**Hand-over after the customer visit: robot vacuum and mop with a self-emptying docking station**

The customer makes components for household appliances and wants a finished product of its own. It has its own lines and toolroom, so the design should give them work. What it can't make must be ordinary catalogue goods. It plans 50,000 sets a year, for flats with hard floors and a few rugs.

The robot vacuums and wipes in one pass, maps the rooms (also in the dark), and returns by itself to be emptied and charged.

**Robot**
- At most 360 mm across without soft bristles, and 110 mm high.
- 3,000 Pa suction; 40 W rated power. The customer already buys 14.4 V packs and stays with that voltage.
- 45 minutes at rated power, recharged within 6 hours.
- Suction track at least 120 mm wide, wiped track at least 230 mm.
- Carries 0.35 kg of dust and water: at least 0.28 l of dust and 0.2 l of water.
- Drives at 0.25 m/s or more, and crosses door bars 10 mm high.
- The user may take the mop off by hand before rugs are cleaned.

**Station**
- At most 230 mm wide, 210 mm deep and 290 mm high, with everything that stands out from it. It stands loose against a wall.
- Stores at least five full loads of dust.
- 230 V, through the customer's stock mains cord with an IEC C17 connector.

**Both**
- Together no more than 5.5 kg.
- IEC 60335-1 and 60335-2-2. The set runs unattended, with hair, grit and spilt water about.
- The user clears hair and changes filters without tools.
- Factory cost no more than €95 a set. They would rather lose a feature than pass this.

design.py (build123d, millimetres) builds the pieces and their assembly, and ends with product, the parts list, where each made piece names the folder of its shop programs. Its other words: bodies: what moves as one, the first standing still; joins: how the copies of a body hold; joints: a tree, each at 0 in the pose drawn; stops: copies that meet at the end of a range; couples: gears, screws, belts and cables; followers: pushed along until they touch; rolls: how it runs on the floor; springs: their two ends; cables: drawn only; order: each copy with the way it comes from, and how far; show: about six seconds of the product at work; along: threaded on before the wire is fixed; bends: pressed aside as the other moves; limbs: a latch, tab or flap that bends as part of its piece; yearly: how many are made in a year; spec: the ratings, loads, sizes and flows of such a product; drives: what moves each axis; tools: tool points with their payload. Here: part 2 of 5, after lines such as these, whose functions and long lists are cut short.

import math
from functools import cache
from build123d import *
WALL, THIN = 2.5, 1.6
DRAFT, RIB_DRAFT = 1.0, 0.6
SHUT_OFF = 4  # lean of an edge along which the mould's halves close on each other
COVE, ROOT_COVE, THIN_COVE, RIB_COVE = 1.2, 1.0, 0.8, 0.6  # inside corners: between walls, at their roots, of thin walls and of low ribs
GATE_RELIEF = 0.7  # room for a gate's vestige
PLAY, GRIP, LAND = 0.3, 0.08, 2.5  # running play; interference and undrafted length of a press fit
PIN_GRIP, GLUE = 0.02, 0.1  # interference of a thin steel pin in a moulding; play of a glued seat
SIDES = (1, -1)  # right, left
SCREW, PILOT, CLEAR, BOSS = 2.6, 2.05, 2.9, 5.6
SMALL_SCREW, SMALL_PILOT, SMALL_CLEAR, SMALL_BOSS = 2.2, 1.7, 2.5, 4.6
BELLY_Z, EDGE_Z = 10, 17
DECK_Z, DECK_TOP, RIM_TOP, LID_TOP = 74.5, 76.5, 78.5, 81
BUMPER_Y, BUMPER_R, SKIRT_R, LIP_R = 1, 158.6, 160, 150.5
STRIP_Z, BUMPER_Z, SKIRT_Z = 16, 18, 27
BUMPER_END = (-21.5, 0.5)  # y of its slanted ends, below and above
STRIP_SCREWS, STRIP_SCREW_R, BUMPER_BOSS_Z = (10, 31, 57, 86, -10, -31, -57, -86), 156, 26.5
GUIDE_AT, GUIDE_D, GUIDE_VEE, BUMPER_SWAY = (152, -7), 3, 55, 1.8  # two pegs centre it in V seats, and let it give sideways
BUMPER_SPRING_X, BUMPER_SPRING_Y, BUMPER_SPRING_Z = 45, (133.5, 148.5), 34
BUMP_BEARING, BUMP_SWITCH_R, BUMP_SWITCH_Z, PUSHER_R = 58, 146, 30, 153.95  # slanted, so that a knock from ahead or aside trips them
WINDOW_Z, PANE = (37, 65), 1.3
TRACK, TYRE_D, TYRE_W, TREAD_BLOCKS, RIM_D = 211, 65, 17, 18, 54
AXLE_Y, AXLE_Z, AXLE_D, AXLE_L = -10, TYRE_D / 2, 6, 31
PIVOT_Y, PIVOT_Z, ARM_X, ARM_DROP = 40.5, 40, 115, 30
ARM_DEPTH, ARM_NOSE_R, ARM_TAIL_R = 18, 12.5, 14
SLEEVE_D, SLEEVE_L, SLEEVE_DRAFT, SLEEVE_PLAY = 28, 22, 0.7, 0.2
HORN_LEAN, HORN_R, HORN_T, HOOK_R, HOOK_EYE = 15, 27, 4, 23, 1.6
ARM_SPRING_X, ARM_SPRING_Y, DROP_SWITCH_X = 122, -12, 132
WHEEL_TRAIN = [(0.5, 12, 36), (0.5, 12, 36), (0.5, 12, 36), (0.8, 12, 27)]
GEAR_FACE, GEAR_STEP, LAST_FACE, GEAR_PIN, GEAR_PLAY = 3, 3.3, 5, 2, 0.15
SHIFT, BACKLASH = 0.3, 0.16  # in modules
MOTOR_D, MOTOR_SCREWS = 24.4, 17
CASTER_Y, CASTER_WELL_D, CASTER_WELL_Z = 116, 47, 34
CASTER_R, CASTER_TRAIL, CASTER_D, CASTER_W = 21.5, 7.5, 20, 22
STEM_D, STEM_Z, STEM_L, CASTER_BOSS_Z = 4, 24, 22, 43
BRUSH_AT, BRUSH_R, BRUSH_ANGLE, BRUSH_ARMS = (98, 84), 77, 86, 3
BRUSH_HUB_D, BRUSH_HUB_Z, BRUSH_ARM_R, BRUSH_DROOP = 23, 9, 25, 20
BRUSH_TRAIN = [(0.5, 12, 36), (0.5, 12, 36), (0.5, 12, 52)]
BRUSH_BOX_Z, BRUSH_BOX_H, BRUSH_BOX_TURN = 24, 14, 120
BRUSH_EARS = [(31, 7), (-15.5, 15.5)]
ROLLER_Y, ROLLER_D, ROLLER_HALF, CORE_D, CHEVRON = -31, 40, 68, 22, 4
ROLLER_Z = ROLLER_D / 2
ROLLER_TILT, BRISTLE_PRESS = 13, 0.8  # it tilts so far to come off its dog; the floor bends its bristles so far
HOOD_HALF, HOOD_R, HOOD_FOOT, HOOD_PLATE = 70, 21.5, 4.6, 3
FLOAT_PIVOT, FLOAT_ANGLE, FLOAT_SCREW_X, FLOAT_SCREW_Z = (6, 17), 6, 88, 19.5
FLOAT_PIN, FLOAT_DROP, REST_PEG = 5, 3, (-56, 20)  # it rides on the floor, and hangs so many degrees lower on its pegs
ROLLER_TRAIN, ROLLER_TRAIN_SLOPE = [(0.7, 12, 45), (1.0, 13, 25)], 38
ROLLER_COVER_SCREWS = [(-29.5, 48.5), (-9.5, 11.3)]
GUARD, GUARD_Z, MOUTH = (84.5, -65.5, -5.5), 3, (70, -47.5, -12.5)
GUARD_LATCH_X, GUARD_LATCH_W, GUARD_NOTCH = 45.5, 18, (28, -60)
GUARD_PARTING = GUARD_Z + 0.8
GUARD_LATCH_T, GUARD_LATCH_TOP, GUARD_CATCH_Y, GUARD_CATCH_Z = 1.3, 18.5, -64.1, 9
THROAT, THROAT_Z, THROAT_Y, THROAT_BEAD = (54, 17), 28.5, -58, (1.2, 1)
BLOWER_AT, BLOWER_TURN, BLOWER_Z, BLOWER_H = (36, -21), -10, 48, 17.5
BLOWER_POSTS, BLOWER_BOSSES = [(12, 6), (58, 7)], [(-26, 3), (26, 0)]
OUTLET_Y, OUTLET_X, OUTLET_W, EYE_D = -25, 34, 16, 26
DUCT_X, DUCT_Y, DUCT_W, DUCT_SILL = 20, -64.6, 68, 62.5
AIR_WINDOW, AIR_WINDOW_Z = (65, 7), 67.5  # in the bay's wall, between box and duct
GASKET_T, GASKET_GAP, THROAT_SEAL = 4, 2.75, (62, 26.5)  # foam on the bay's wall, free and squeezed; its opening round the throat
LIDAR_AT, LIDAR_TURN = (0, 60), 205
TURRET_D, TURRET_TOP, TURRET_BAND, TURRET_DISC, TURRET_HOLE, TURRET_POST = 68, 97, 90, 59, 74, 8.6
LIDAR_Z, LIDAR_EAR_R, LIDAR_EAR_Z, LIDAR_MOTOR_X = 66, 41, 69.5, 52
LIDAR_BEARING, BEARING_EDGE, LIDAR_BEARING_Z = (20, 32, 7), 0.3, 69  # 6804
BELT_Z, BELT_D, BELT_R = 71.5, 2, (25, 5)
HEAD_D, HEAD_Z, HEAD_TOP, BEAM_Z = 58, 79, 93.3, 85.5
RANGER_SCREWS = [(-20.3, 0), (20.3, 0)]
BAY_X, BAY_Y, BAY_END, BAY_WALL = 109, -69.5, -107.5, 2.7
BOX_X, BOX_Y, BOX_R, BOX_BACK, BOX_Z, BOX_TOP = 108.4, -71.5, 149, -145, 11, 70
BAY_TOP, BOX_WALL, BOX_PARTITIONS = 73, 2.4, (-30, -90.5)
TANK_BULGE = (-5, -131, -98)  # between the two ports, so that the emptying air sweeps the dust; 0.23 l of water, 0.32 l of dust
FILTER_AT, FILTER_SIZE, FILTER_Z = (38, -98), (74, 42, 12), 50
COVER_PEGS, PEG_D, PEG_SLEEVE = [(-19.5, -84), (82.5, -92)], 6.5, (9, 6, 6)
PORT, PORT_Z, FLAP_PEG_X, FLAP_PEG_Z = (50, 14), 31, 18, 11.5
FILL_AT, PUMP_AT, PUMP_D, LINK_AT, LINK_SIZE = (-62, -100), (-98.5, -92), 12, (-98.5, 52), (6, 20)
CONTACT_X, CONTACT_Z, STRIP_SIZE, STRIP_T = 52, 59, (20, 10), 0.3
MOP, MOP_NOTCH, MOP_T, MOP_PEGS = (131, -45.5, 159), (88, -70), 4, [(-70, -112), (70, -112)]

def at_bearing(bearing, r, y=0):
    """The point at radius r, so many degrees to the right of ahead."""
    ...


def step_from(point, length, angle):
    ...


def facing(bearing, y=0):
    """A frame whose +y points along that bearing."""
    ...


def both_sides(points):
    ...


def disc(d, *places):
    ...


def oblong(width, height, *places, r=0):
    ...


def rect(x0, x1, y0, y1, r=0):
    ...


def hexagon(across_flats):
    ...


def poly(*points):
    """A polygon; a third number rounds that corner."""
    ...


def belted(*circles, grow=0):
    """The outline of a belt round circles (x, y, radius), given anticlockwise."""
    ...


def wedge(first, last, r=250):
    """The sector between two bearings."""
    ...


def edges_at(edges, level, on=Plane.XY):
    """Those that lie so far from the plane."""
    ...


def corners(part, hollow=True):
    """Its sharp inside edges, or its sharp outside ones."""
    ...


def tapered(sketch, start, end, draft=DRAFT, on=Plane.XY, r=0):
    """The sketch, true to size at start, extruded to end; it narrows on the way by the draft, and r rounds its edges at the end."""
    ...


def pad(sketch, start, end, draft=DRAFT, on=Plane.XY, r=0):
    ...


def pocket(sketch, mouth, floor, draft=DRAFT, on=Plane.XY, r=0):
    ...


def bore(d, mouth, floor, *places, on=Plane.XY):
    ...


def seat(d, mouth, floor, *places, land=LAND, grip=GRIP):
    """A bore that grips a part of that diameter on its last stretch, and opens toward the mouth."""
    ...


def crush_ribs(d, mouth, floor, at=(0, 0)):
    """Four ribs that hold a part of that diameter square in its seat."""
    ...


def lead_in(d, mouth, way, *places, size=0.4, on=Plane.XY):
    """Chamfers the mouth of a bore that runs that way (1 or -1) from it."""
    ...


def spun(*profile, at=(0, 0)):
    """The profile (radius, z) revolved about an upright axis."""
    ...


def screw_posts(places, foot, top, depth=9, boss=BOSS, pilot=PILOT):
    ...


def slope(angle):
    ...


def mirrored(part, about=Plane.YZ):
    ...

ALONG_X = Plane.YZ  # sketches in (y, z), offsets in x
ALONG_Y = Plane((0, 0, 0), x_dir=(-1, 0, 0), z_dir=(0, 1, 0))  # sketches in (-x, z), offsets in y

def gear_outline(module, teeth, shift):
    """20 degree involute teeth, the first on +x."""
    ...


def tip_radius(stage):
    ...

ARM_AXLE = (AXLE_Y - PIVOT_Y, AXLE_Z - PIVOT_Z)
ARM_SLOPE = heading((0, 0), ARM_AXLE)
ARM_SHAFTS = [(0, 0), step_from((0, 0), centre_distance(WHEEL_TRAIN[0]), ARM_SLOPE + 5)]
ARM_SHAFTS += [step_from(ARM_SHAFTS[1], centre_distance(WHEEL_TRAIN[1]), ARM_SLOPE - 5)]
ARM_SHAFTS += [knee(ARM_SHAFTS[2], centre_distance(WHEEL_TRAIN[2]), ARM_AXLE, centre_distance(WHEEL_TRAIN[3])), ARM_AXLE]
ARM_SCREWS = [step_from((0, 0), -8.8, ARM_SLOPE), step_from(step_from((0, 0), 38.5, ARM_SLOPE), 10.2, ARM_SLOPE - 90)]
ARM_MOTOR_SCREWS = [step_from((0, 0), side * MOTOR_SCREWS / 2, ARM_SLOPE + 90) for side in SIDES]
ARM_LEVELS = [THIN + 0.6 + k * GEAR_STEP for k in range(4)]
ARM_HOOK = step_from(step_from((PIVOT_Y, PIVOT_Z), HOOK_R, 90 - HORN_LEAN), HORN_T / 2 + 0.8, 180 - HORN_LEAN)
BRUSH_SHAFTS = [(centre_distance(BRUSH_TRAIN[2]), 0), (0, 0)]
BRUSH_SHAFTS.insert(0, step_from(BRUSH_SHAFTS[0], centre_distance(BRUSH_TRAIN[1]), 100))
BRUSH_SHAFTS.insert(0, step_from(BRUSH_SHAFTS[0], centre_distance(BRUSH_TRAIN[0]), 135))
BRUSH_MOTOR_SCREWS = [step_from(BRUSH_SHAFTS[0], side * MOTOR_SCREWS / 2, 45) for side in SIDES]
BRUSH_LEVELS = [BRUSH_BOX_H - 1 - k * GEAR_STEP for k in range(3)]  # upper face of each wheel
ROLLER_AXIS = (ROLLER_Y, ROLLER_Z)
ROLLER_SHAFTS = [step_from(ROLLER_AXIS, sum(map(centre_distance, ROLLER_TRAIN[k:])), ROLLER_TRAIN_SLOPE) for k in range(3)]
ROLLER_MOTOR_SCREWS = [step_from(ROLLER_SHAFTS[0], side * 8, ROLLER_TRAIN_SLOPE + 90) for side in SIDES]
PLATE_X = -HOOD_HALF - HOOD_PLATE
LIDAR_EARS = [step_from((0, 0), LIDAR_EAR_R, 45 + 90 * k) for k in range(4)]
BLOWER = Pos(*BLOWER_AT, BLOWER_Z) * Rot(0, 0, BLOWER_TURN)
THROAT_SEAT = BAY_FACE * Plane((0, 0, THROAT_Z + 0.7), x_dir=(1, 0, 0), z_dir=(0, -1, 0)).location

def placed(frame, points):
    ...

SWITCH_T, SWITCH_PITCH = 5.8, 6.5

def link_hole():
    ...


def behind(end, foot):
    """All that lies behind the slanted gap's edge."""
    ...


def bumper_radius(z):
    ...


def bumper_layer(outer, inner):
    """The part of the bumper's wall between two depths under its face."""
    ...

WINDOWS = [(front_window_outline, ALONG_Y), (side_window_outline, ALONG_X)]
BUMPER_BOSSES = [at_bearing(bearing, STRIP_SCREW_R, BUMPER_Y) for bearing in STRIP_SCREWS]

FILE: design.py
def between_bumper_ends():
    """The ends are straight inside"""
    low, high = ((bumper_radius(z) - WALL + 0.02, z) for z in (BUMPER_BOSS_Z, DECK_TOP - 0.7))
    return tapered(poly(low, high, (-high[0], high[1]), (-low[0], low[1])), -200, BUMPER_Y, 0, ALONG_Y)


def make_bumper():
    lip = DECK_TOP + PLAY
    with BuildPart() as bumper:
        add(spun((SKIRT_R, BUMPER_Z), (SKIRT_R - 0.2, SKIRT_Z - 0.5, 1), (bumper_radius(SKIRT_Z + 1), SKIRT_Z + 1), (bumper_radius(RIM_TOP), RIM_TOP, 3.2),
                 (LIP_R, RIM_TOP), (LIP_R, lip), (bumper_radius(lip) - WALL, lip, 1), (BUMPER_R - WALL, SKIRT_Z), (SKIRT_R - 2.6, BUMPER_Z), at=(0, BUMPER_Y)))
        add(behind(BUMPER_END, STRIP_Z), mode=Mode.SUBTRACT)
        add(between_bumper_ends(), mode=Mode.SUBTRACT)
        for outline, plane in WINDOWS:
            add(tapered(outline(0.35), 165, 100, 0, plane) & bumper_layer(-1, PANE), mode=Mode.SUBTRACT)
            pocket(outline(-3), 165, 100, 0, plane)
        # Bosses for the strip, spring pegs and switch pushers
        pad(disc(SMALL_BOSS + 0.3, *BUMPER_BOSSES), BUMPER_BOSS_Z, BUMPER_Z)
        bore(SMALL_PILOT, BUMPER_Z, BUMPER_Z + 7, *BUMPER_BOSSES)
        inside = spun((0, SKIRT_Z), (BUMPER_R - 1, SKIRT_Z), (BUMPER_R - 1.4, 50), (0, 50), at=(0, BUMPER_Y))
        seats = both_sides([(BUMPER_SPRING_X, BUMPER_SPRING_Z)])
        add([tapered(sketch, 155, end, DRAFT, ALONG_Y) & inside for sketch, end in [(disc(5.8, *seats), BUMPER_SPRING_Y[1]), (disc(3.8, *seats), BUMPER_SPRING_Y[1] - 3)]])
        front, rear = placed(facing(BUMP_BEARING), [(-11, PUSHER_R), (-2, PUSHER_R)])
        level = BUMP_SWITCH_Z + SWITCH_T / 2
        pusher = tapered(poly(front, rear, (rear[0] + 4, rear[1]), (rear[0] + 4, front[1] + 8), (front[0] + 0.2, front[1] + 8)), level - 1, level + 1, 0) & inside
        add([pusher, mirrored(pusher)])
    return bumper.part


def make_bumper_strip():
    with BuildPart() as strip:
        add(spun((LIP_R, STRIP_Z), (SKIRT_R - 0.8, STRIP_Z), (SKIRT_R, STRIP_Z + 0.8), (SKIRT_R, BUMPER_Z), (LIP_R, BUMPER_Z), at=(0, BUMPER_Y)))
        add(behind(BUMPER_END, STRIP_Z), mode=Mode.SUBTRACT)
        for bearing, half, r in [(0, 6, 155.3), (76.5, 7, 155), (-76.5, 7, 155), (48, 6, 153.5), (-48, 6, 153.5)]:
            notch = poly(at_bearing(-half - 2.5, 146), at_bearing(-half, 160), at_bearing(half, 160), at_bearing(half + 2.5, 146))
            pocket(facing(bearing, BUMPER_Y) * (notch & disc(2 * r)), STRIP_Z, BUMPER_Z, 0)
        bore(SMALL_CLEAR, STRIP_Z, BUMPER_Z, *BUMPER_BOSSES)
        bore(4.6, STRIP_Z, STRIP_Z + 0.8, *BUMPER_BOSSES)
        pad(disc(GUIDE_D, *both_sides([GUIDE_AT])), BUMPER_Z, BUMPER_Z + 2.8, 0)
    return strip.part


def pane(outline, plane):
    with BuildPart() as window:
        pad(outline(), 165, 100, 0, plane)
        add(bumper_layer(0, PANE), mode=Mode.INTERSECT)
    return window.part


def make_front_window():
    return pane(*WINDOWS[0])


def make_side_window():
    return pane(*WINDOWS[1])


# Gears. Each stands on z = 0 with its axis upright.

def pinion_teeth(stage):
    return gear_outline(stage[0], stage[1], SHIFT)


def wheel_teeth(stage):
    return gear_outline(stage[0], stage[2], -SHIFT)


def motor_pinion(stage, face, shaft):
    with BuildPart() as pinion:
        pad(pinion_teeth(stage), 0, face, 0)
        bore(shaft - GRIP, 0, face)
        lead_in(shaft - GRIP, 0, 1, size=0.2)
    return pinion.part


def cluster_gear(driven, driving, face, length, pin=GEAR_PIN):
    with BuildPart() as gear:
        pad(wheel_teeth(driven), 0, face, 0)
        pad(pinion_teeth(driving), face, length, 0)
        pocket(disc(2 * tip_radius(driven) - 6 * driven[0] - 1.5) - disc(pin + 3.5), 0, face - 1.8, 0)
        bore(pin + 0.15, 0, length)
        lead_in(pin + 0.15, 0, 1, size=0.3)
    return gear.part


def make_motor_pinion():
    return motor_pinion(WHEEL_TRAIN[0], GEAR_FACE, 2)


def make_cluster_gear():
    return cluster_gear(*WHEEL_TRAIN[:2], GEAR_FACE, GEAR_STEP + GEAR_FACE)


def make_last_cluster_gear():
    return cluster_gear(*WHEEL_TRAIN[2:], GEAR_FACE, GEAR_STEP + LAST_FACE)


def make_axle_gear():
    with BuildPart() as gear:
        pad(wheel_teeth(WHEEL_TRAIN[3]), 0, LAST_FACE, 0)
        pocket(disc(16.5) - disc(AXLE_D + 4.5), LAST_FACE, 2.2, 0)
        bore(AXLE_JOURNAL - GRIP, 0, LAST_FACE)
        lead_in(AXLE_JOURNAL - GRIP, 0, 1)
    return gear.part


# Wheel modules, in the arm's frame

def arm_outline(grow=0):
    return belted((0, 0, ARM_NOSE_R), (*ARM_AXLE, ARM_TAIL_R), grow=grow)


BUSH = (AXLE_D, 10, 10)  # sintered bush 6 x 10 x 10
BUSH_Z = ARM_LEVELS[3] - GEAR_PLAY - BUSH[2]
ARM_GEAR_LENGTHS = [GEAR_STEP + GEAR_FACE] * 2 + [GEAR_STEP + LAST_FACE]


def hook_eye():
    """A hole and a notch through the horn; the spring's hook goes round the bar between them."""
    height = ARM_HOOK[1] - PIVOT_Z
    return rect(2, 40, height - 2.9, height - 1.1) + rect(2, 40, height + 1.1, HORN_R + 1)


EYE_DEPTHS = [ARM_SPRING_X - ARM_X + side * HOOK_EYE / 2 for side in SIDES]


def sleeve_root():
    """The cove between the sleeve and the case's floor."""
    r = SLEEVE_D / 2
    return spun((r - 1, 0.5), (r + 1, 0.5), (r + 1, 0), (r, 0, THIN_COVE), (r - THIN * slope(SLEEVE_DRAFT), -THIN), (r - 1, -THIN))


@cache
def make_right_arm_case():
    with BuildPart() as case:
        pad(arm_outline(), 0, ARM_DEPTH, RIB_DRAFT)
        pad(Rot(0, 0, -HORN_LEAN) * rect(-HORN_T / 2 - 0.15, HORN_T / 2 + 0.15, ARM_NOSE_R - 1, HORN_R, 1.2), 0, ARM_DEPTH, RIB_DRAFT)
        pocket(hook_eye(), *EYE_DEPTHS, 0)
        pad(disc(SLEEVE_D), 0, THIN, 50)  # a shoulder carries the sleeve's wall into the nose
        pocket(arm_outline(-1.3), ARM_DEPTH, THIN, RIB_DRAFT)
        pad(disc(SLEEVE_D), 0, -SLEEVE_L, SLEEVE_DRAFT)  # the motor's sleeve is the arm's journal
        add(sleeve_root() & tapered(arm_outline(-0.3), 0, -THIN, 0))
        pocket(disc(MOTOR_D + 0.7), -SLEEVE_L, 0, 0.7)
        pad(disc(BUSH[1] + 2.7, ARM_AXLE), THIN, ARM_LEVELS[3] - 0.6)
        fillet(edges_at(corners(case.part), THIN), RIB_COVE)
        pad(disc(BUSH[1] + 4, ARM_AXLE), 0, -2.5)  # hair labyrinth
        seat(BUSH[1], ARM_LEVELS[3], BUSH_Z, ARM_AXLE, land=1)
        crush_ribs(BUSH[1], ARM_LEVELS[3] - 0.6, BUSH_Z, ARM_AXLE)
        pocket(disc(AXLE_D + 0.7, ARM_AXLE), -2.5, BUSH_Z)
        lead_in(BUSH[1], ARM_LEVELS[3] - 0.6, -1, ARM_AXLE, size=0.2)
        for shaft, level in zip(ARM_SHAFTS[1:4], ARM_LEVELS):
            pad(disc(4.4, shaft), THIN, level - GEAR_PLAY, RIB_DRAFT)
        seat(GEAR_PIN, ARM_LEVELS[2], 0.8, *ARM_SHAFTS[1:4], land=1, grip=PIN_GRIP)
        for place, outward in zip(ARM_SCREWS, (ARM_SLOPE + 180, ARM_SLOPE - 90)):
            pad(belted((*place, 2.4), (*step_from(place, 4, outward), 2.4)) & arm_outline(-0.5), THIN, ARM_DEPTH, RIB_DRAFT)
        screw_posts(ARM_SCREWS, THIN, ARM_DEPTH, 8, SMALL_BOSS - 0.3, SMALL_PILOT)
        bore(6.1, 0, THIN)
        bore(2.2, 0, THIN, *ARM_MOTOR_SCREWS)
    return case.part


@cache
def make_right_arm_lid():
    top = ARM_DEPTH + THIN
    with BuildPart() as lid:
        pad(arm_outline(-0.2), ARM_DEPTH, top, 0)
        for shaft, level, length in zip(ARM_SHAFTS[1:4], ARM_LEVELS, ARM_GEAR_LENGTHS):
            pad(disc(4.4, shaft), ARM_DEPTH, level + length + GEAR_PLAY, RIB_DRAFT)
        bore(GEAR_PIN, 0, top - 0.8, *ARM_SHAFTS[1:4])
        pad(disc(AXLE_D - 1, ARM_AXLE), ARM_DEPTH, ARM_LEVELS[3] + LAST_FACE + GEAR_PLAY, 0)  # thrust pad
        bore(SMALL_CLEAR, ARM_DEPTH, top, *ARM_SCREWS)
        pocket(disc(4.4, *ARM_SCREWS), top, top - 1, 43)
    return lid.part


def make_left_arm_case():
    return mirrored(make_right_arm_case(), Plane.XY)


def make_left_arm_lid():
    return mirrored(make_right_arm_lid(), Plane.XY)


AXLE_JOURNAL, PIN_CHAMFER = AXLE_D - 0.04, 0.5
AXLE_SEAT, AXLE_SEAT_L = 5.4, 11.25  # the wheel's end is stepped down, so that its knurl (5.7 over the crests) passes the bush
AXLE_KNURLS = [(0.6, 9), (AXLE_L - LAST_FACE + 0.3, AXLE_L - 0.6)]
AXLE_START = ARM_LEVELS[3] + LAST_FACE - AXLE_L
WHEEL_MID = TRACK / 2 - ARM_X


def axle_profile():
    r, seat_r = AXLE_JOURNAL / 2, AXLE_SEAT / 2
    return [(0, 0), (seat_r - PIN_CHAMFER, 0), (seat_r, PIN_CHAMFER), (seat_r, AXLE_SEAT_L), (r, AXLE_SEAT_L + PIN_CHAMFER), (r, AXLE_L - PIN_CHAMFER), (r - PIN_CHAMFER, AXLE_L), (0, AXLE_L)]


def make_axle():
    with BuildPart() as axle:
        add(spun(*axle_profile()))
    return axle.part


@cache
def make_wheel():
    """Dished toward the arm, which lies at +z."""
    half, rim = TYRE_W / 2, RIM_D / 2
    with BuildPart() as wheel:
        add(spun((0, -half), (rim - 0.3, -half), (rim, half - 6), (rim + 1.5, half - 6), (rim + 1.5, half - 4), (rim, half - 4), (rim - 0.1, half), (rim - 2, half),
                 (rim - 2.3, WALL - half, 1), (5.4, WALL - half), (5.2, half - 1.65), (0, half - 1.65)))
        for k in range(8):
            pad(Rot(0, 0, 45 * k) * rect(4.7, rim - 1.5, -0.7, 0.7), WALL - half, half - 3, RIB_DRAFT)
        seat(AXLE_SEAT, half, AXLE_START - WHEEL_MID)
        crush_ribs(AXLE_SEAT, half - 1.65, AXLE_START - WHEEL_MID)
        lead_in(AXLE_SEAT + 0.04, half - 1.65, -1)
    return wheel.part


def make_tyre():
    half, pitch = TYRE_W / 2, 360 / TREAD_BLOCKS
    with BuildPart() as tyre:
        for side in SIDES:
            pad(disc(TYRE_D), 0, side * half)
            grooves = [Rot(0, 0, pitch * (k + 0.5 - (side < 0) / 2)) * poly((TYRE_D / 2 - 2.2, -1.7), (TYRE_D / 2 + 1, -2.6), (TYRE_D / 2 + 1, 2.6), (TYRE_D / 2 - 2.2, 1.7))
                       for k in range(TREAD_BLOCKS)]
            pocket(Sketch([groove.face() for groove in grooves]), side * half, 0)
        bore(RIM_D - 2, -half, half)
        add(make_wheel(), mode=Mode.SUBTRACT)
    return tyre.part


# Caster, about its swivel axis

CASTER_AXLE = (3, 28)  # pin 3 x 28


def make_caster_fork():
    top, axle = CASTER_WELL_Z - 3, (-CASTER_TRAIL, CASTER_D / 2)
    cave = lambda grow: oblong(CASTER_W + 1 + 2 * grow, CASTER_D + 1.6 + 2 * grow, (0, -CASTER_TRAIL), r=5 + grow)
    with BuildPart() as fork:
        add(spun((0, 6), (15, 6, 6), (CASTER_R - 0.2, 16, 12), (CASTER_R, top), (CASTER_R - WALL, top), (CASTER_R - 2.8, 16.8, 9.5), (13.7, 8, 4), (0, 8)))
        ball = spun((0, 7), (14.4, 7, 5), (CASTER_R - 1.2, 16.3, 11), (CASTER_R - 1, top), (0, top))
        add(tapered(cave(WALL), 6, CASTER_D + 1.5 + WALL) & ball)
        add(tapered(oblong(CASTER_AXLE[1] + 5, 6, (0, axle[0])), 6, axle[1] + 3.5) & ball)
        pad(disc(STEM_D + 4.6), CASTER_D + 2, CASTER_WELL_Z - 0.1)
        add([tapered(rib, 6, top - 2, RIB_DRAFT) & ball for rib in (oblong(2 * CASTER_R, 1.6), oblong(1.6, 2 * CASTER_R))])
        pocket(cave(0), 5, CASTER_D + 1.5, r=COVE)
        seat(STEM_D, CASTER_WELL_Z, STEM_Z)
        crush_ribs(STEM_D, CASTER_WELL_Z - 1, STEM_Z + 1)
        lead_in(STEM_D, CASTER_WELL_Z - 0.1, -1)
        bore(CASTER_AXLE[0] - PIN_GRIP, -CASTER_R, CASTER_R, axle, on=ALONG_X)
        pocket(oblong(CASTER_AXLE[1] + 0.6, 1.8, (0, axle[0])), 5, axle[1], 0)  # the axle's ends lie open below
    return fork.part


def make_caster_roller():
    half, r = CASTER_W / 2, CASTER_D / 2
    with BuildPart() as roller:
        add(spun((1.6, 0), (1.72, -half), (r - 3, -half, 1), (r + 0.35, 0, 9), (r - 3, half, 1), (1.72, half)))
        for side in SIDES:
            pocket(disc(2 * r - 8.6) - disc(6), side * half, side * 1)
    return roller.part


STEM_GROOVE = (3.2, CASTER_BOSS_Z + 0.2 - STEM_Z, 0.65)  # for the E-clip DIN 6799 3.2

def make_caster_stem():
    r, (groove, start, width) = STEM_D / 2, STEM_GROOVE
    with BuildPart() as stem:
        add(spun((0, 0), (r - PIN_CHAMFER, 0), (r, PIN_CHAMFER), (r, start), (groove / 2, start), (groove / 2, start + width), (r, start + width),
                 (r, STEM_L - PIN_CHAMFER), (r - PIN_CHAMFER, STEM_L), (0, STEM_L)))
    return stem.part


# Side brush drive, about the brush's axis, with z = 0 under the gearbox

def brush_box_outline(grow=0):
    motor, first, second, output = BRUSH_SHAFTS
    return belted((*output, 15.4), (*second, 11.7), (*first, 11.7), (*motor, 13), grow=grow)


BRUSH_SHANK, BRUSH_KEY, BRUSH_KEY_Z = 8, 6, (11.5, 16.5)
BRUSH_GEAR_Z = BRUSH_LEVELS[2] - GEAR_FACE


def make_brush_gearbox():
    with BuildPart() as case:
        pad(brush_box_outline(), BRUSH_BOX_H, 0, r=THIN_COVE + THIN)
        for ear in BRUSH_EARS:
            pad(belted((*ear, 3.6), (8, 8, 6)), BRUSH_BOX_H, BRUSH_BOX_H - WALL, 0)
        pocket(brush_box_outline(-THIN), BRUSH_BOX_H, THIN, r=THIN_COVE)
        pad(disc(BRUSH_SHANK + 4), THIN, BRUSH_GEAR_Z - GEAR_PLAY, 0)
        for shaft, level in zip(BRUSH_SHAFTS[1:3], BRUSH_LEVELS):
            pad(disc(4.4, shaft), THIN, level - GEAR_STEP - GEAR_FACE - GEAR_PLAY, RIB_DRAFT)
        bore(GEAR_PIN - PIN_GRIP, BRUSH_BOX_H, 0.8, *BRUSH_SHAFTS[1:3])
        bore(BRUSH_SHANK + 0.2, 0, BRUSH_GEAR_Z)
        lead_in(BRUSH_SHANK + 0.2, BRUSH_GEAR_Z - GEAR_PLAY, -1, size=0.3)
        bore(CLEAR, 0, BRUSH_BOX_H, *BRUSH_EARS)
    return case.part


def make_brush_gearbox_lid():
    top = BRUSH_BOX_H + THIN
    with BuildPart() as lid:
        pad(brush_box_outline(), BRUSH_BOX_H, top, 0)
        for ear in BRUSH_EARS:
            pad(belted((*ear, 3.6), (8, 8, 6)), BRUSH_BOX_H, top, 0)
        for shaft, level in zip(BRUSH_SHAFTS[1:3], BRUSH_LEVELS):
            pad(disc(4.4, shaft), BRUSH_BOX_H, level + GEAR_PLAY, RIB_DRAFT)
        pad(disc(7.5) - disc(4.5), BRUSH_BOX_H, BRUSH_LEVELS[2] + GEAR_PLAY, RIB_DRAFT)  # thrust ring, clear of the gear's gate
        bore(GEAR_PIN, 0, top - 0.8, *BRUSH_SHAFTS[1:3])
        bore(6.1, BRUSH_BOX_H, top, BRUSH_SHAFTS[0])
        bore(2.2, BRUSH_BOX_H, top, *BRUSH_MOTOR_SCREWS)
        bore(CLEAR, BRUSH_BOX_H, top, *BRUSH_EARS)
    return lid.part


def make_brush_gear():
    shoulder, tip = (z - BRUSH_BOX_Z - BRUSH_GEAR_Z for z in BRUSH_KEY_Z[::-1])
    with BuildPart() as gear:
        pad(wheel_teeth(BRUSH_TRAIN[2]), 0, GEAR_FACE, 0)
        pocket(disc(21.5) - disc(BRUSH_SHANK + 1), GEAR_FACE, 1.8, 0)
        pad(disc(BRUSH_SHANK), 0, shoulder, 0.5)
        pad(Rot(0, 0, BRUSH_ANGLE - BRUSH_BOX_TURN) * hexagon(BRUSH_KEY), shoulder, tip, 0)
        pocket(disc(3.6), tip, 1)
    return gear.part


def brush_arm_plane(turn):
    """Square to an arm, at the hub's axis; offsets run out and down along the arm."""
    return Plane(Rot(0, 0, turn) * Pos(0, 0, BRUSH_HUB_Z + 7) * Rot(0, 90 + BRUSH_DROOP, 0))


BRUSH_TURNS = [360 * k / BRUSH_ARMS for k in range(BRUSH_ARMS)]
TUFT_D, TUFT_ROOT = 2.6, BRUSH_ARM_R - 6


def make_side_brush():
    r, top = BRUSH_HUB_D / 2, BRUSH_KEY_Z[1]
    with BuildPart() as brush:
        add(spun((0, BRUSH_HUB_Z), (r - 3, BRUSH_HUB_Z, 7), (r, BRUSH_HUB_Z + 2.6), (r - 0.2, top), (0, top)))
        for turn in BRUSH_TURNS:
            pad(disc(5.2), 8, BRUSH_ARM_R, DRAFT, brush_arm_plane(turn))
            bore(TUFT_D, BRUSH_ARM_R, TUFT_ROOT, on=brush_arm_plane(turn))
        pocket(disc(2 * r - 4.4) - disc(BRUSH_KEY + 4.6), top, BRUSH_HUB_Z + 2.6)
        pocket(hexagon(BRUSH_KEY - 0.3), top, BRUSH_KEY_Z[0] - 0.3, 0)  # the soft hub stretches 5% over its key
    return brush.part


def make_tuft():
    """Nylon bristles that leave an arm and bend onto the floor."""
    arm = brush_arm_plane(0)
    start = arm.offset(BRUSH_ARM_R).origin
    bend = start.X + (start.Z - 0.7) / slope(BRUSH_DROOP)
    side = poly((start.X + 1.5, start.Z - 1.5), (bend, 0.1, 30), (BRUSH_R, 0.1), (BRUSH_R, 1.4), (bend + 0.5, 1.5, 28), (start.X + 2, start.Z + 0.1))
    with BuildPart() as tuft:
        pad(side, -6, 6, 0, Plane.XZ)
        add(tapered(poly((start.X, -0.9), (BRUSH_R + 1, -4.8), (BRUSH_R + 1, 4.8), (start.X, 0.9)), 0, 12, 0), mode=Mode.INTERSECT)
        for k in (-3, -1, 1, 3):  # gaps between the strands
            pocket(poly((45, 0.42 * k - 0.08), (BRUSH_R + 1, k - 0.3), (BRUSH_R + 1, k + 0.3), (45, 0.42 * k + 0.08)), 0, 12, 0)
        pad(disc(TUFT_D), TUFT_ROOT, BRUSH_ARM_R + 3.5, 0, arm)
    return tuft.part


# Main roller and its floating housing

SPIGOT_D, DOG, COVER_BOSS, SOCKET_KEY = 10, 8.4, 2, (23, 4, 1.5)
ROLLER_LEVELS = (0.5, 5.3)  # from the end plate outward: second stage, first stage
ROLLER_FACES = (4.5, 4)
ROLLER_COVER_DEPTH = 9.7
ROLLER_PIVOT_END = ROLLER_LEVELS[0] - ROLLER_COVER_DEPTH - 0.45
CAP_W, CAP_X = 12, (HOOD_HALF - 0.3, HOOD_HALF + 9)
GUARD_TABS_X, GUARD_TAB_Y, GUARD_HOOK = (-40, 40), ROLLER_Y + HOOD_R + 2.75, 0.5


def gear_cover_outline(grow=0):
    motor, middle, output = ROLLER_SHAFTS
    return belted((*output, 13.7), (*middle, 16.8), (*motor, 11.5), (*middle, 16.8), grow=grow)


def hood_arch(grow):
    front, rear, top = ROLLER_Y + HOOD_R + grow, ROLLER_Y - HOOD_R - grow, ROLLER_Z + HOOD_R + grow
    foot = HOOD_FOOT - (grow < 1)
    return poly((rear - 0.3, foot), (front + 0.3, foot), (front - 0.3, top, HOOD_R - 0.7 + grow), (rear + 0.3, top, HOOD_R - 0.7 + grow))


def between_plates(grow=0):
    half = HOOD_HALF - 0.32 + grow
    return tapered(rect(-half, half, -120, 60), 2, 100, -0.52)


def make_roller_housing():
    front, rear = ROLLER_Y + HOOD_R, ROLLER_Y - HOOD_R
    pivot_y, pivot_z = FLOAT_PIVOT
    chin = BELLY_Z + WALL + 10 * slope(FLOAT_ANGLE)  # meets the floor at the end of the float
    nose = poly((ROLLER_Y, chin), (pivot_y + 10, chin), (pivot_y + 10, pivot_z + 1), (ROLLER_Y, pivot_z + 22))
    rest = belted((*REST_PEG, 4), (ROLLER_Y - 12, ROLLER_Z, 8))
    with BuildPart() as housing:
        pad(hood_arch(THIN) + gear_cover_outline(THIN) + disc(8.4, *ROLLER_COVER_SCREWS) + nose + rest + disc(28, ROLLER_SHAFTS[0]), 1 - HOOD_HALF, PLATE_X, 0, ALONG_X)
        pad(hood_arch(THIN) + belted((*FLOAT_PIVOT, 4), (ROLLER_Y + 12, ROLLER_Z + 3, 9.5)) + rest, HOOD_HALF - 1, -PLATE_X, 0, ALONG_X)
        add(between_plates(), mode=Mode.SUBTRACT)
        pad(disc(5, *ROLLER_MOTOR_SCREWS), -HOOD_HALF, PLATE_X, 0, ALONG_X)
        pad(disc(SMALL_BOSS, *ROLLER_COVER_SCREWS), PLATE_X, PLATE_X - COVER_BOSS, 0, ALONG_X)
        pad(hood_arch(THIN), PLATE_X, -PLATE_X, 0, ALONG_X)
        pad(oblong(THROAT[0] + 3.2, THROAT[1] + 3.2, (0, THROAT_Z), r=5.6), ROLLER_Y, THROAT_Y, RIB_DRAFT, ALONG_Y)
        fillet(housing.edges(Select.NEW), THIN_COVE)
        for side in SIDES:
            pad(disc(FLOAT_PIN, FLOAT_PIVOT), side * -PLATE_X, side * (6 - PLATE_X), 0, ALONG_X)
            pad(disc(FLOAT_PIN + 0.22, REST_PEG), side * -PLATE_X, side * (GUARD[0] + 5), 0.5, ALONG_X)
            x, half = side * GUARD_LATCH_X, GUARD_LATCH_W / 2 + 0.5  # a frame round each latch, whose barb lies on its rear bar
            pad(rect(x - half - 2, x + half + 2, GUARD[1], rear - 1) - rect(x - half, x + half, GUARD_CATCH_Y, rear), HOOD_FOOT, GUARD_CATCH_Z, RIB_DRAFT)
        bead = throat_outline(THIN + THROAT_BEAD[1] - 0.3) & rect(-50, 50, THROAT_Z, 60)  # the bellows' cuff is stretched over it
        pad(bead, THROAT_Y, THROAT_Y + THROAT_BEAD[0], 0, ALONG_Y)
        pad(oblong(12, 1.6, *[(x, front + 1.9) for x in GUARD_TABS_X]), HOOD_FOOT, HOOD_FOOT + 3, 0)
        room = (tapered(hood_arch(0), -HOOD_HALF, HOOD_HALF, 0, ALONG_X) & tapered(rect(-HOOD_HALF, HOOD_HALF, -80, 20), HOOD_FOOT - 1, 50, 0.5)).solid()
        add(room.fillet(THIN_COVE, [edge for edge in corners(room, False) if (edge @ 0.5).Z > HOOD_FOOT]), mode=Mode.SUBTRACT)
        pocket(oblong(*THROAT, (0, THROAT_Z), r=4), THROAT_Y, ROLLER_Y, RIB_DRAFT, ALONG_Y)
        pocket(poly((ROLLER_Y - CAP_W / 2 - 0.5, 0), (ROLLER_Y + CAP_W / 2 + 0.5, 0), (ROLLER_Y + CAP_W / 2 + 0.05, ROLLER_Z + CAP_W / 2),
                    (ROLLER_Y - CAP_W / 2 - 0.05, ROLLER_Z + CAP_W / 2)), HOOD_HALF - 1, -PLATE_X, 0, ALONG_X)
        for d, places in [(SPIGOT_D + 3 - GRIP, [ROLLER_AXIS]), (10.1, ROLLER_SHAFTS[:1]), (2.8, ROLLER_MOTOR_SCREWS), (SMALL_PILOT, ROLLER_COVER_SCREWS)]:
            bore(d, PLATE_X - COVER_BOSS, 0.5 - HOOD_HALF, *places, on=ALONG_X)
        bore(3 - PIN_GRIP, PLATE_X, -HOOD_HALF - 1.1, ROLLER_SHAFTS[1], on=ALONG_X)
    return housing.part


def make_roller_gear_cover():
    outer = PLATE_X - ROLLER_COVER_DEPTH - THIN
    with BuildPart() as cover:
        pad(gear_cover_outline(THIN), PLATE_X, outer, DRAFT, ALONG_X, THIN_COVE + THIN)
        for place in ROLLER_COVER_SCREWS:
            pad(belted((*place, 3.7), (*ROLLER_SHAFTS[1], 6)), PLATE_X, PLATE_X - COVER_BOSS - THIN, 0, ALONG_X)
        pocket(gear_cover_outline(0.1), PLATE_X, outer + THIN, DRAFT, ALONG_X, THIN_COVE)
        bore(SMALL_BOSS + 0.2, PLATE_X, PLATE_X - COVER_BOSS, *ROLLER_COVER_SCREWS, on=ALONG_X)
        bore(SMALL_CLEAR, PLATE_X, PLATE_X - COVER_BOSS - THIN, *ROLLER_COVER_SCREWS, on=ALONG_X)
        pad(disc(6.2, ROLLER_SHAFTS[1]), outer, outer - 2, DRAFT, ALONG_X)  # carries the pin's outer end
        bore(3, PLATE_X, outer - 1, ROLLER_SHAFTS[1], on=ALONG_X)
        pad(disc(6.2, ROLLER_AXIS), outer, outer - 1, DRAFT, ALONG_X)
        bore(4.2, PLATE_X, outer + 1, ROLLER_AXIS, on=ALONG_X)
        bore(2.8, outer + 1, outer + 1 - GATE_RELIEF, ROLLER_AXIS, on=ALONG_X)
    return cover.part


def make_roller_pinion():
    return motor_pinion(ROLLER_TRAIN[0], ROLLER_FACES[1], 2.3)


def make_roller_cluster_gear():
    return cluster_gear(*ROLLER_TRAIN, ROLLER_FACES[1], ROLLER_LEVELS[1] + ROLLER_FACES[1] - 0.2, 3)


def make_roller_gear():
    """Its spigot runs in the end plate's bush and ends in the dog that drives the roller; the dog's nose is tapered, so that the roller can tilt off it."""
    shoulder = ROLLER_LEVELS[0] - PLATE_X - ROLLER_HALF
    with BuildPart() as gear:
        pad(wheel_teeth(ROLLER_TRAIN[1]), -ROLLER_FACES[0], 0, 0)
        pocket(disc(19) - disc(SPIGOT_D + 2), 0, -2.2, 0)
        pad(disc(SPIGOT_D - 0.1), 0, shoulder, 0)
        pad(hexagon(DOG), shoulder, shoulder + 1.5, 0)
        pad(hexagon(DOG), shoulder + 1.5, shoulder + 4.5, 19)
        pad(disc(4), -ROLLER_FACES[0], ROLLER_PIVOT_END, 0)
        pocket(disc(4.4), shoulder + 4.5, -2)
    return gear.part


def chevron(width, half=ROLLER_HALF - 3.5):
    return poly(*((x, y + side * width / 2) for side in SIDES for x, y in [(-half, CHEVRON), (0, -CHEVRON), (half, CHEVRON)][::side]))


BLADE_T, BRISTLE_T, ROW_FOOT, SLOT_R, ROLLER_FLANGE = 1.6, 2.2, 4, 9.2, 28


def round_bar(d, half=ROLLER_HALF):
    return tapered(disc(d), -half, half, 0, ALONG_X)


def roller_row(width, tip):
    """A V-shaped row that stands toward +z, from the floor of its slot out to that diameter."""
    return (tapered(chevron(width), 0, tip, 0) & round_bar(tip)) - round_bar(2 * SLOT_R)


def socket_key(grow=0):
    return Rot(0, 0, 45) * oblong(SOCKET_KEY[0] + grow, SOCKET_KEY[1] + grow, r=1)


def make_roller_core():
    with BuildPart() as core:
        end = [(0, ROLLER_HALF), (ROLLER_FLANGE / 2, ROLLER_HALF), (ROLLER_FLANGE / 2, ROLLER_HALF - 2.1), (CORE_D / 2, ROLLER_HALF - WALL)]
        add(Rot(0, 90, 0) * spun(*end, *((r, -x) for r, x in reversed(end))))
        for k in range(4):
            add(Rot(90 * k, 0, 0) * roller_row(ROW_FOOT + k % 2 * GLUE, CORE_D + 4), mode=Mode.SUBTRACT)
        bore(16, -ROLLER_HALF, 6 - ROLLER_HALF, on=ALONG_X)
        pocket(socket_key(0.1), -ROLLER_HALF, SOCKET_KEY[2] - ROLLER_HALF, 0, ALONG_X)
        pocket(disc(15.6), 6 - ROLLER_HALF, ROLLER_HALF - 3, 0.5, ALONG_X)
        pad(disc(7), ROLLER_HALF - 3, ROLLER_HALF - 9.5, DRAFT, ALONG_X)
        bore(3 - PIN_GRIP, ROLLER_HALF, ROLLER_HALF - 7.5, on=ALONG_X)
    return core.part


def make_roller_blade():
    """Moulded onto the core, to which its wide foot fuses."""
    with BuildPart() as blade:
        add([roller_row(BLADE_T, ROLLER_D), roller_row(ROW_FOOT, CORE_D)])
    return blade.part


def make_bristle_row():
    with BuildPart() as row:
        add([roller_row(BRISTLE_T, ROLLER_D + 2 * BRISTLE_PRESS), roller_row(ROW_FOOT, CORE_D + 2)])
        pocket(oblong(1.2, 30, *[(4.5 * k, 0) for k in range(-14, 15)]), CORE_D / 2 + 1.2, ROLLER_D, 0)
    return row.part


def make_roller_socket():
    with BuildPart() as socket:
        pad(disc(16 + GRIP), 0, 6, 0)
        pad(socket_key(), 0, SOCKET_KEY[2], 0)
        pocket(hexagon(DOG + 0.15), 0, 4.7)
        lead_in(DOG + 0.8, 0, 1)
    return socket.part


def make_roller_cap():
    """Carries the idle end's bearing 683; z runs outboard, -y is down."""
    length = CAP_X[1] - CAP_X[0]
    with BuildPart() as cap:
        pad(oblong(CAP_W, CAP_W, r=1.5), 0, length, 0.5)
        pad(rect(-1.2, 1.2, HOOD_FOOT - ROLLER_Z, 1 - CAP_W / 2), 0, length, 0.5)  # foot on the guard
        bore(7 - GRIP, 0, 3)
        pocket(disc(5.4), 3, length - 2)
        lead_in(7, 0, 1, size=0.3)
    return cap.part


def make_pivot_block():
    """Origin on the housing's pivot at the end plate; +x runs outboard."""
    floor, ear = BELLY_Z + WALL - FLOAT_PIVOT[1], FLOAT_SCREW_Z - FLOAT_PIVOT[1]
    with BuildPart() as block:
        pad(rect(0.2, 7.6, -4, 4, 1), ear + WALL, floor)
        pad(rect(1, FLOAT_SCREW_X + PLATE_X + 3.3, -3.3, 3.3, 1), ear, ear + WALL, 0)
        bore(FLOAT_PIN + 0.2, 0, 6.3, on=ALONG_X)
        lead_in(FLOAT_PIN + 0.2, 0.2, 1, size=0.3, on=ALONG_X)
        bore(CLEAR, ear, ear + WALL, (FLOAT_SCREW_X + PLATE_X, 0))
    return block.part


LIP_SECTION = [(MOUTH[1] + y, GUARD_Z - drop) for y, drop in [(-3.5, 0), (-3.5, 1.1), (-1, 1.1), (0.7, 2.7), (1.5, 2.7), (0, 0)]]


def guard_latch():
    """A U spring: its front leg stands on the plate, and its rear leg carries the barb and ends in a tab under the guard. 4 N forward on the tab frees it."""
    t, top, root, leg, barb = GUARD_LATCH_T, GUARD_LATCH_TOP, GUARD_NOTCH[1], GUARD_CATCH_Y + 0.2, GUARD_CATCH_Z + 0.05
    return poly((root, GUARD_Z), (root + t + 0.25, GUARD_Z), (root + t - 0.2, top, 2.3), (leg + 0.1, top, 2.3), (leg, barb + 2.6), (leg - 0.85, barb + 0.5), (leg - 0.85, barb), (leg, barb),
                (leg + 0.08, GUARD_Z - 1.6), (leg + t - 0.1, GUARD_Z - 1.6), (leg + t + 0.1, top - t, 1), (root - 0.15, top - t, 1))


def latch_band(side):
    """The room that a latch fills across the guard: it leans above the mould's parting."""
    width = oblong(GUARD_LATCH_W, 200, (side * GUARD_LATCH_X, 0))
    return tapered(width, 0, GUARD_PARTING, 0) + tapered(width, GUARD_PARTING, GUARD_LATCH_TOP + 1, SHUT_OFF)


def hook_band(x):
    return tapered(oblong(10.2, 200, (x, 0)), GUARD_Z, BELLY_Z, SHUT_OFF)


def make_roller_guard():
    """With its latches pressed it swings down, and then slides forward off its front hooks."""
    half, rear, front = GUARD
    skid = poly((-58, GUARD_Z), (-54, 0), (-27, 0), (-20, GUARD_Z))
    with BuildPart() as guard:
        pad(rect(-half, half, rear, front, 2), GUARD_Z, HOOD_FOOT, 0)
        pad(rect(-half, half, rear, rear + 1.4) + rect(half - 1.4, half, rear, front) + rect(-half, 1.4 - half, rear, ROLLER_Y - 14), HOOD_FOOT, BELLY_Z, RIB_DRAFT)
        fillet([edge for edge in edges_at(corners(guard.part), HOOD_FOOT) if edge.length > 10], RIB_COVE)
        pocket(rect(-MOUTH[0], MOUTH[0], MOUTH[1], MOUTH[2]), GUARD_Z, HOOD_FOOT, 0)
        pad(rect(CAP_X[1] + 0.15, CAP_X[1] + 1.7, ROLLER_Y - 4, ROLLER_Y + 4), HOOD_FOOT, BELLY_Z, RIB_DRAFT)  # keeps the roller on its dog
        pad(oblong(30, 1.2, (0, ROLLER_Y - HOOD_R - THIN - 1)), HOOD_FOOT, HOOD_FOOT + 2, 0)  # keeps the hooks in
        for side in SIDES:
            pad(rect(side * 74, side * 81.5, -58, -20, 1.5), GUARD_Z, GUARD_Z - 1.5, 20)  # skid, with the runner that rides on the floor
            add(tapered(skid, -100, 100, 0, ALONG_X) & tapered(rect(side * 76.2, side * 79.3, -57, -21), GUARD_Z, 0, 5))
            x = side * GUARD_LATCH_X
            pocket(rect(x - GUARD_NOTCH[0] / 2, x + GUARD_NOTCH[0] / 2, rear - 1, GUARD_NOTCH[1]), GUARD_Z, BELLY_Z, -RIB_DRAFT)
            add(tapered(guard_latch(), -100, 100, 0, ALONG_X) & latch_band(side))
        for x in GUARD_TABS_X:
            y, z = GUARD_TAB_Y, HOOD_FOOT + 3.05
            hook = poly((y - 0.04, HOOD_FOOT), (front, HOOD_FOOT), (front - 0.1, z + 2), (y + 0.2, z + 2), (y - GUARD_HOOK, z + 0.5), (y - GUARD_HOOK, z), (y, z))
            add(tapered(hook, -100, 100, 0, ALONG_X) & hook_band(x))
            pocket(rect(x - 5.5, x + 5.5, y - 1.5, y), GUARD_Z, HOOD_FOOT, 0)
    return guard.part


def make_guard_lip():
    with BuildPart() as lip:
        pad(poly(*LIP_SECTION), -MOUTH[0], MOUTH[0], 0, ALONG_X)
    return lip.part


def throat_outline(grow):
    return oblong(THROAT[0] + 2 * grow, THROAT[1] + 2 * grow, (0, THROAT_Z), r=4 + grow)


BELLOWS = [(THROAT_Y + 3.3, 3.3), (THROAT_Y - 0.8, 3.3), (THROAT_Y - 4.6, 7), (BAY_Y + BAY_WALL + 0.3, 3.05), (BAY_Y + 0.1, 3.05)]  # y, and the outside beyond the throat


def bellows_body(inset):
    sections = [ALONG_Y.offset(y) * throat_outline(grow - inset) for y, grow in BELLOWS]
    return loft(sections, ruled=True, mode=Mode.PRIVATE)


def make_bellows():
    with BuildPart() as bellows:
        add(bellows_body(0))
        pad(throat_outline(3.8), BAY_Y + 0.1, BAY_Y - 0.8, 0, ALONG_Y)  # bead that buttons it into the bay's wall
        add(bellows_body(1.2), mode=Mode.SUBTRACT)
        pocket(throat_outline(1.85), BAY_Y + 0.1, BAY_Y - 0.8, 0, ALONG_Y)
        pad(throat_outline(2.5) - throat_outline(1.1), BELLOWS[0][0], THROAT_Y + THROAT_BEAD[0] + 0.1, 0, ALONG_Y)  # lip that grips the throat ahead of its bead
    return bellows.part


# Air ducts

DUCT_FLOOR, DUCT_TOP, DUCT_STEP_Y = BLOWER_Z + BLOWER_H, DECK_Z - 0.2, -58.2


def funnel(grow):
    x, y = BLOWER_AT
    return poly((DUCT_X - DUCT_W / 2 - grow, DUCT_Y - 0.5), (DUCT_X + DUCT_W / 2 + grow, DUCT_Y - 0.5), (x + 16 + grow, y + 17 + grow, 12 + grow),
                (x - 14 - grow, y + 17 + grow, 12 + grow), (DUCT_X - DUCT_W / 2 + 0.1 - grow, DUCT_Y + 2.5, 4 + grow))


def duct_profile(grow, draft=0):
    lean = draft * 60
    return poly((DUCT_Y, DUCT_SILL - grow), (DUCT_STEP_Y - 4 + grow, DUCT_SILL - grow + lean / 8, ROOT_COVE + grow), (DUCT_STEP_Y - 1.5 + grow, DUCT_FLOOR + 1.4 - grow, ROOT_COVE + 1.4 - grow),
                (5, DUCT_FLOOR + 1.4 - grow + lean), (5, DUCT_TOP - 1.4 + grow - lean), (DUCT_Y, DUCT_TOP - 1.4 + grow))


def duct_passage():
    passage = (tapered(funnel(0), 50, 80, 0) & tapered(duct_profile(0, slope(RIB_DRAFT)), -50, 150, 0, ALONG_X)).solid()
    return passage.fillet(THIN_COVE, [edge for edge in corners(passage, False) if abs((edge % 0.5).Z) < 0.95 and (edge @ 0.5).Y > DUCT_Y + 0.1])


def make_suction_duct():
    ears = placed(BLOWER, BLOWER_BOSSES)
    with BuildPart() as duct:
        pad(funnel(1.5), DUCT_SILL - 1.4, DUCT_TOP)
        add(tapered(duct_profile(1.4), -50, 150, 0, ALONG_X), mode=Mode.INTERSECT)
        pad(belted((*ears[0], 3.8), (*ears[1], 3.8)), DUCT_FLOOR, DUCT_FLOOR + 1.4, 0)
        add(duct_passage(), mode=Mode.SUBTRACT)
        bore(EYE_D, DUCT_FLOOR, DUCT_FLOOR + 2.5, BLOWER_AT)
        bore(2.8, DUCT_FLOOR, DUCT_FLOOR + 1.4, *ears)
    return duct.part


def foam_frame(opening, beside, above, below, thickness, r=1):
    width, height = opening
    with BuildPart() as gasket:
        pad(rect(-width / 2 - beside, width / 2 + beside, -height / 2 - below, height / 2 + above, 2) - oblong(*opening, r=r), 0, thickness, 0)
    return gasket.part


def make_duct_gasket():
    """One lies on each side of the bay's wall."""
    return foam_frame(AIR_WINDOW, 9, 3.2, 10, GASKET_T)


def make_throat_gasket():
    return foam_frame(THROAT_SEAL, 9, 9, 4.5, GASKET_T, 7)


def make_exhaust_duct():
    """Slips over the blower's outlet; z runs along the air's way."""
    with BuildPart() as duct:
        pad(oblong(OUTLET_W + 2.6, BLOWER_H + 2.6, r=2.3), 5, 0)
        pad(oblong(OUTLET_W + 2.6, BLOWER_H + 2.6, r=2.3), 5, 34)
        pocket(oblong(OUTLET_W + 2 * GLUE, BLOWER_H + 2 * GLUE, r=1), 0, 5, 0.55)
        pocket(oblong(OUTLET_W - 0.8, BLOWER_H - 0.8, r=1), 5, 34, 0.5)
    return duct.part


# Lidar, about its axis, with its motor toward +x

LIDAR_MOTOR_SCREWS = [(LIDAR_MOTOR_X, side * MOTOR_SCREWS / 2) for side in SIDES]
TABLE_Z = LIDAR_BEARING_Z + LIDAR_BEARING[2] + 1
INDEX_TEETH, INDEX_AT, INDEX_H = 16, (-20.2, 0), 2.9


def make_lidar_base():
    floor, (inner, _, width) = LIDAR_Z + THIN, LIDAR_BEARING
    outline = lambda grow: belted((0, 0, 31), (LIDAR_MOTOR_X, 0, 13.5), grow=grow)
    with BuildPart() as base:
        pad(outline(0), LIDAR_Z, LIDAR_EAR_Z + 3)
        for ear in LIDAR_EARS:
            pad(belted((*ear, 4.6), (ear[0] / 2, ear[1] / 2, 7)), LIDAR_Z, LIDAR_EAR_Z)
        pocket(outline(-THIN), LIDAR_EAR_Z + 3, floor, r=THIN_COVE)
        pad(disc(inner + 3), floor, LIDAR_BEARING_Z, 3)
        r, top = (inner - GLUE / 2) / 2, LIDAR_BEARING_Z + width
        add(spun((0, floor), (r, floor), (r, LIDAR_BEARING_Z + LAND), (r - 0.1, top - 0.4), (r - 0.5, top), (0, top)))
        pocket(disc(inner - 3.8), top, LIDAR_BEARING_Z + 1, RIB_DRAFT)
        pocket(disc(inner - 6), LIDAR_Z, LIDAR_BEARING_Z + 1)
        bore(CLEAR, LIDAR_Z, LIDAR_EAR_Z, *LIDAR_EARS)
        bore(6.1, LIDAR_Z, floor, (LIDAR_MOTOR_X, 0))
        bore(2.2, LIDAR_Z, floor, *LIDAR_MOTOR_SCREWS)
        pocket(oblong(4 + GLUE, 6 + GLUE, INDEX_AT), LIDAR_Z, floor, 0)
    return base.part


def belt_groove(r):
    """Profile of a pulley's rim from below to above, for a belt whose middle runs at r."""
    return [(r + 0.6, BELT_Z - 2.3), (r + 0.6, BELT_Z - 1.4), (r - BELT_D / 2, BELT_Z - 0.45), (r - BELT_D / 2, BELT_Z + 0.45), (r + 0.6, BELT_Z + 1.4), (r + 0.6, BELT_Z + 2.3)]


def make_lidar_table():
    _, outer, width = LIDAR_BEARING
    low, stop, r = LIDAR_BEARING_Z + 0.2, LIDAR_BEARING_Z + width, (outer + GLUE / 2) / 2
    with BuildPart() as table:
        add(spun((r + 0.4, low), (r + 1.7, low), (r + 1.9, TABLE_Z, ROOT_COVE), (BELT_R[0] - 2.5, TABLE_Z, ROOT_COVE), (BELT_R[0] - 2.3, BELT_Z - 2.3), *belt_groove(BELT_R[0]),
                 (BELT_R[0] + 0.7, TABLE_Z, ROOT_COVE), (HEAD_D / 2, TABLE_Z), (HEAD_D / 2, HEAD_Z), (7.05, HEAD_Z), (7.05, TABLE_Z), (r - 1.5, TABLE_Z), (r - 1.5, stop), (r, stop, BEARING_EDGE),
                 (r, stop - LAND), (r + 0.1, low + 0.4)))
        for k in range(1, INDEX_TEETH):  # teeth that pass 1 mm over the index sensor; the gap is its zero, a quarter turn from the bosses, which stand behind teeth
            pad(Rot(0, 0, 90 + 360 * k / INDEX_TEETH) * oblong(1.5, 3.2, (-INDEX_AT[0], 0)), TABLE_Z, LIDAR_Z + INDEX_H + 1, RIB_DRAFT)
        pad(disc(5.4, *RANGER_SCREWS), TABLE_Z, TABLE_Z - 4.3, RIB_DRAFT)
        pocket(disc(SMALL_PILOT + 0.08, *RANGER_SCREWS), HEAD_Z, TABLE_Z - 3.5, RIB_DRAFT)
    return table.part


def hood_windows(outside):
    return tapered(disc(7.8, (-13, BEAM_Z)) + disc(5.8, (13, BEAM_Z)), 15, outside, -0.5, ALONG_Y)


def make_lidar_hood():
    r = HEAD_D / 2
    with BuildPart() as hood:
        add(spun((r + 1.3, TABLE_Z + 0.3), (r + 1.3, HEAD_Z + 1), (r - 0.3, HEAD_Z + 2), (r - 0.5, HEAD_TOP, 2), (0, HEAD_TOP), (0, HEAD_TOP - 1.4), (r - 1.9, HEAD_TOP - 1.4, 0.8),
                 (r - 1.6, HEAD_Z), (r + 0.05, HEAD_Z), (r + 0.05, TABLE_Z + 0.3)))
        add(hood_windows(r + 2), mode=Mode.SUBTRACT)
    return hood.part


def make_lidar_pulley():
    with BuildPart() as pulley:
        add(spun((1 - GRIP / 2, BELT_Z - 2.3), *belt_groove(BELT_R[1]), (1 - GRIP / 2, BELT_Z + 2.3)))
        pocket(disc(6.2) - disc(4), BELT_Z + 2.3, BELT_Z + 1.3, 0)
    return pulley.part


GUARD_RING_Z, GUARD_CEILING = LID_TOP - 0.7, HEAD_TOP + 1


def make_turret_guard():
    r, bed = TURRET_D / 2, TURRET_TOP - 1
    ears = placed(Rot(0, 0, LIDAR_TURN), LIDAR_EARS)
    with BuildPart() as guard:
        add(spun((0, GUARD_CEILING), (r - 2.1, GUARD_CEILING, ROOT_COVE), (r - 1.9, TURRET_BAND), (r - 0.8, DECK_TOP), (LIDAR_EAR_R + 5, DECK_TOP), (LIDAR_EAR_R + 5, LID_TOP - WALL - 0.3),
                 (TURRET_HOLE / 2 - 0.5, LID_TOP - WALL - 0.3), (TURRET_HOLE / 2 - 0.5, GUARD_RING_Z), (r + 1.2, GUARD_RING_Z), (r, TURRET_BAND), (r - 0.1, bed), (r - 1.2, TURRET_TOP),
                 (TURRET_DISC / 2 + 0.2, TURRET_TOP), (TURRET_DISC / 2 + 0.2, bed), (0, bed)))
        for bearing in (0, 120, 240):  # three posts stay between the windows
            start, end = bearing + TURRET_POST / 2, bearing + 120 - TURRET_POST / 2
            pocket(wedge(start - 0.1, end + 0.1, 50) & disc(2 * r + 2.6), DECK_TOP, GUARD_RING_Z)
            pocket(wedge(start, end, 50) & disc(2 * r + 6), GUARD_RING_Z, TURRET_BAND)
        inner = HEAD_D / 2 + 0.9  # a rib behind each post doubles its depth against a knock
        ribs = spun((inner, GUARD_CEILING + 0.5), (inner + 0.2, HEAD_Z + 3.5), (inner + 1.6, HEAD_Z + 1.5), (inner + 1.7, DECK_TOP + 1), (r - 0.5, DECK_TOP + 1), (r - 1, GUARD_CEILING + 0.5))
        add([ribs & tapered(facing(bearing) * rect(-2.4, 2.4, 0, r + 1), GUARD_CEILING + 0.5, DECK_TOP, RIB_DRAFT) for bearing in (0, 120, 240)])
        screw_posts(ears, DECK_TOP, LIDAR_EAR_Z, 7.5)
    return guard.part


def make_turret_disc():
    with BuildPart() as plate:
        pad(disc(TURRET_DISC), 0, 1, 0)
    return plate.part


# Dust and water box, and the mop

def box_outline(grow=0):
    return rect(-BOX_X - grow, BOX_X + grow, BOX_BACK - grow, BOX_Y + grow) & disc(2 * (BOX_R + grow))


def box_body(grow=0):
    return tapered(box_outline(grow), BOX_TOP, BOX_Z - grow)


def wall_lean(z):
    return (BOX_TOP - z) * slope(DRAFT)


FLAP_PEGS = both_sides([(FLAP_PEG_X, FLAP_PEG_Z)])
DIP_Y, NOZZLE_AT = -95, (-98.5, -79)


def tank_outline(grow):
    (right, left), (nose, rear, front) = BOX_PARTITIONS, TANK_BULGE
    return poly((left - grow, -170), (right + grow, -170), (right + grow, rear - grow, max(3 - grow, 0.5)), (nose + grow, rear - grow, 4 + grow), (nose + grow, front + grow, 4 + grow),
                (right + grow, front + grow, max(3 - grow, 0.5)), (right + grow, -50), (left - grow, -50))

def peg_sockets(places, mouth, way):
    """Blind sockets, each for a rubber sleeve that grips a peg."""
    outer, _, length = PEG_SLEEVE
    pad(disc(outer + 3.6, *places), mouth + way * 0.5, mouth + way * (length + 2))
    pocket(disc(outer + 2 * GLUE, *places), mouth, mouth + way * length, RIB_DRAFT)


def pegs(places, root, way, floor):
    tip = root + way * (PEG_SLEEVE[2] - 0.5)
    pad(disc(PEG_D, *places), root, tip - way * 0.6, RIB_DRAFT)
    pad(disc(PEG_D - 0.1, *places), tip - way * 0.6, tip, 35)
    pocket(disc(3.6, *places), tip, floor)


def box_notches():
    """For the lid's air trough and for the charging leads."""
    return [tapered(oblong(width, 10, at), BOX_TOP, sill, SHUT_OFF) for width, at, sill in [(DUCT_W + PLAY, (DUCT_X, BOX_Y), DUCT_SILL - 1), (6, (LINK_AT[0] + 1, -112), CONTACT_Z + 2)]]


def make_box():
    with BuildPart() as box:
        add(box_body())
        add(box_body(-BOX_WALL), mode=Mode.SUBTRACT)
        add((tapered(tank_outline(1.25), BOX_Z, BOX_TOP, RIB_DRAFT) - tapered(tank_outline(-1.25), BOX_Z, BOX_TOP, -RIB_DRAFT)) & box_body(-0.9))
        fillet(corners(box.part), COVE)
        land = lambda grow: oblong(THROAT_SEAL[0] + 2 * grow, THROAT_SEAL[1] + 2 * grow, r=7 + grow)
        pad(land(3.3) - land(0.7), GASKET_GAP, GASKET_T, 0, Plane(THROAT_SEAT))  # presses the throat's gasket
        peg_sockets(MOP_PEGS, BOX_Z, 1)
        pad(disc(PUMP_D + 2.6, PUMP_AT), BOX_Z + 1, BOX_Z + BOX_WALL + 3, 0)
        bore(PUMP_D + GLUE, BOX_Z + BOX_WALL + 3, BOX_Z + BOX_WALL, PUMP_AT)
        bore(3.2, BOX_Z, BOX_Z + BOX_WALL, NOZZLE_AT)
        pocket(oblong(6, 3.4, (BOX_PARTITIONS[1], DIP_Y)), BOX_TOP, BOX_TOP - 3.4, 0)  # the suction hose crosses here, bedded in sealant
        for outside, inside, z in [(BOX_Y, BOX_Y - 4, THROAT_Z), (BOX_BACK, BOX_BACK + 4, PORT_Z)]:
            pocket(oblong(*PORT, (0, z), r=4), outside, inside, 0, ALONG_Y)
            bore(2.6, outside, inside, *[(x, z + up) for x, up in FLAP_PEGS], on=ALONG_Y)
        pocket(link_hole(), BOX_Y, BOX_Y - 4, 0, ALONG_Y)
        add(box_notches(), mode=Mode.SUBTRACT)
    return box.part


def filter_well(grow):
    return oblong(FILTER_SIZE[0] + 0.8 + 2 * grow, FILTER_SIZE[1] + 0.8 + 2 * grow, FILTER_AT, r=2 + grow)
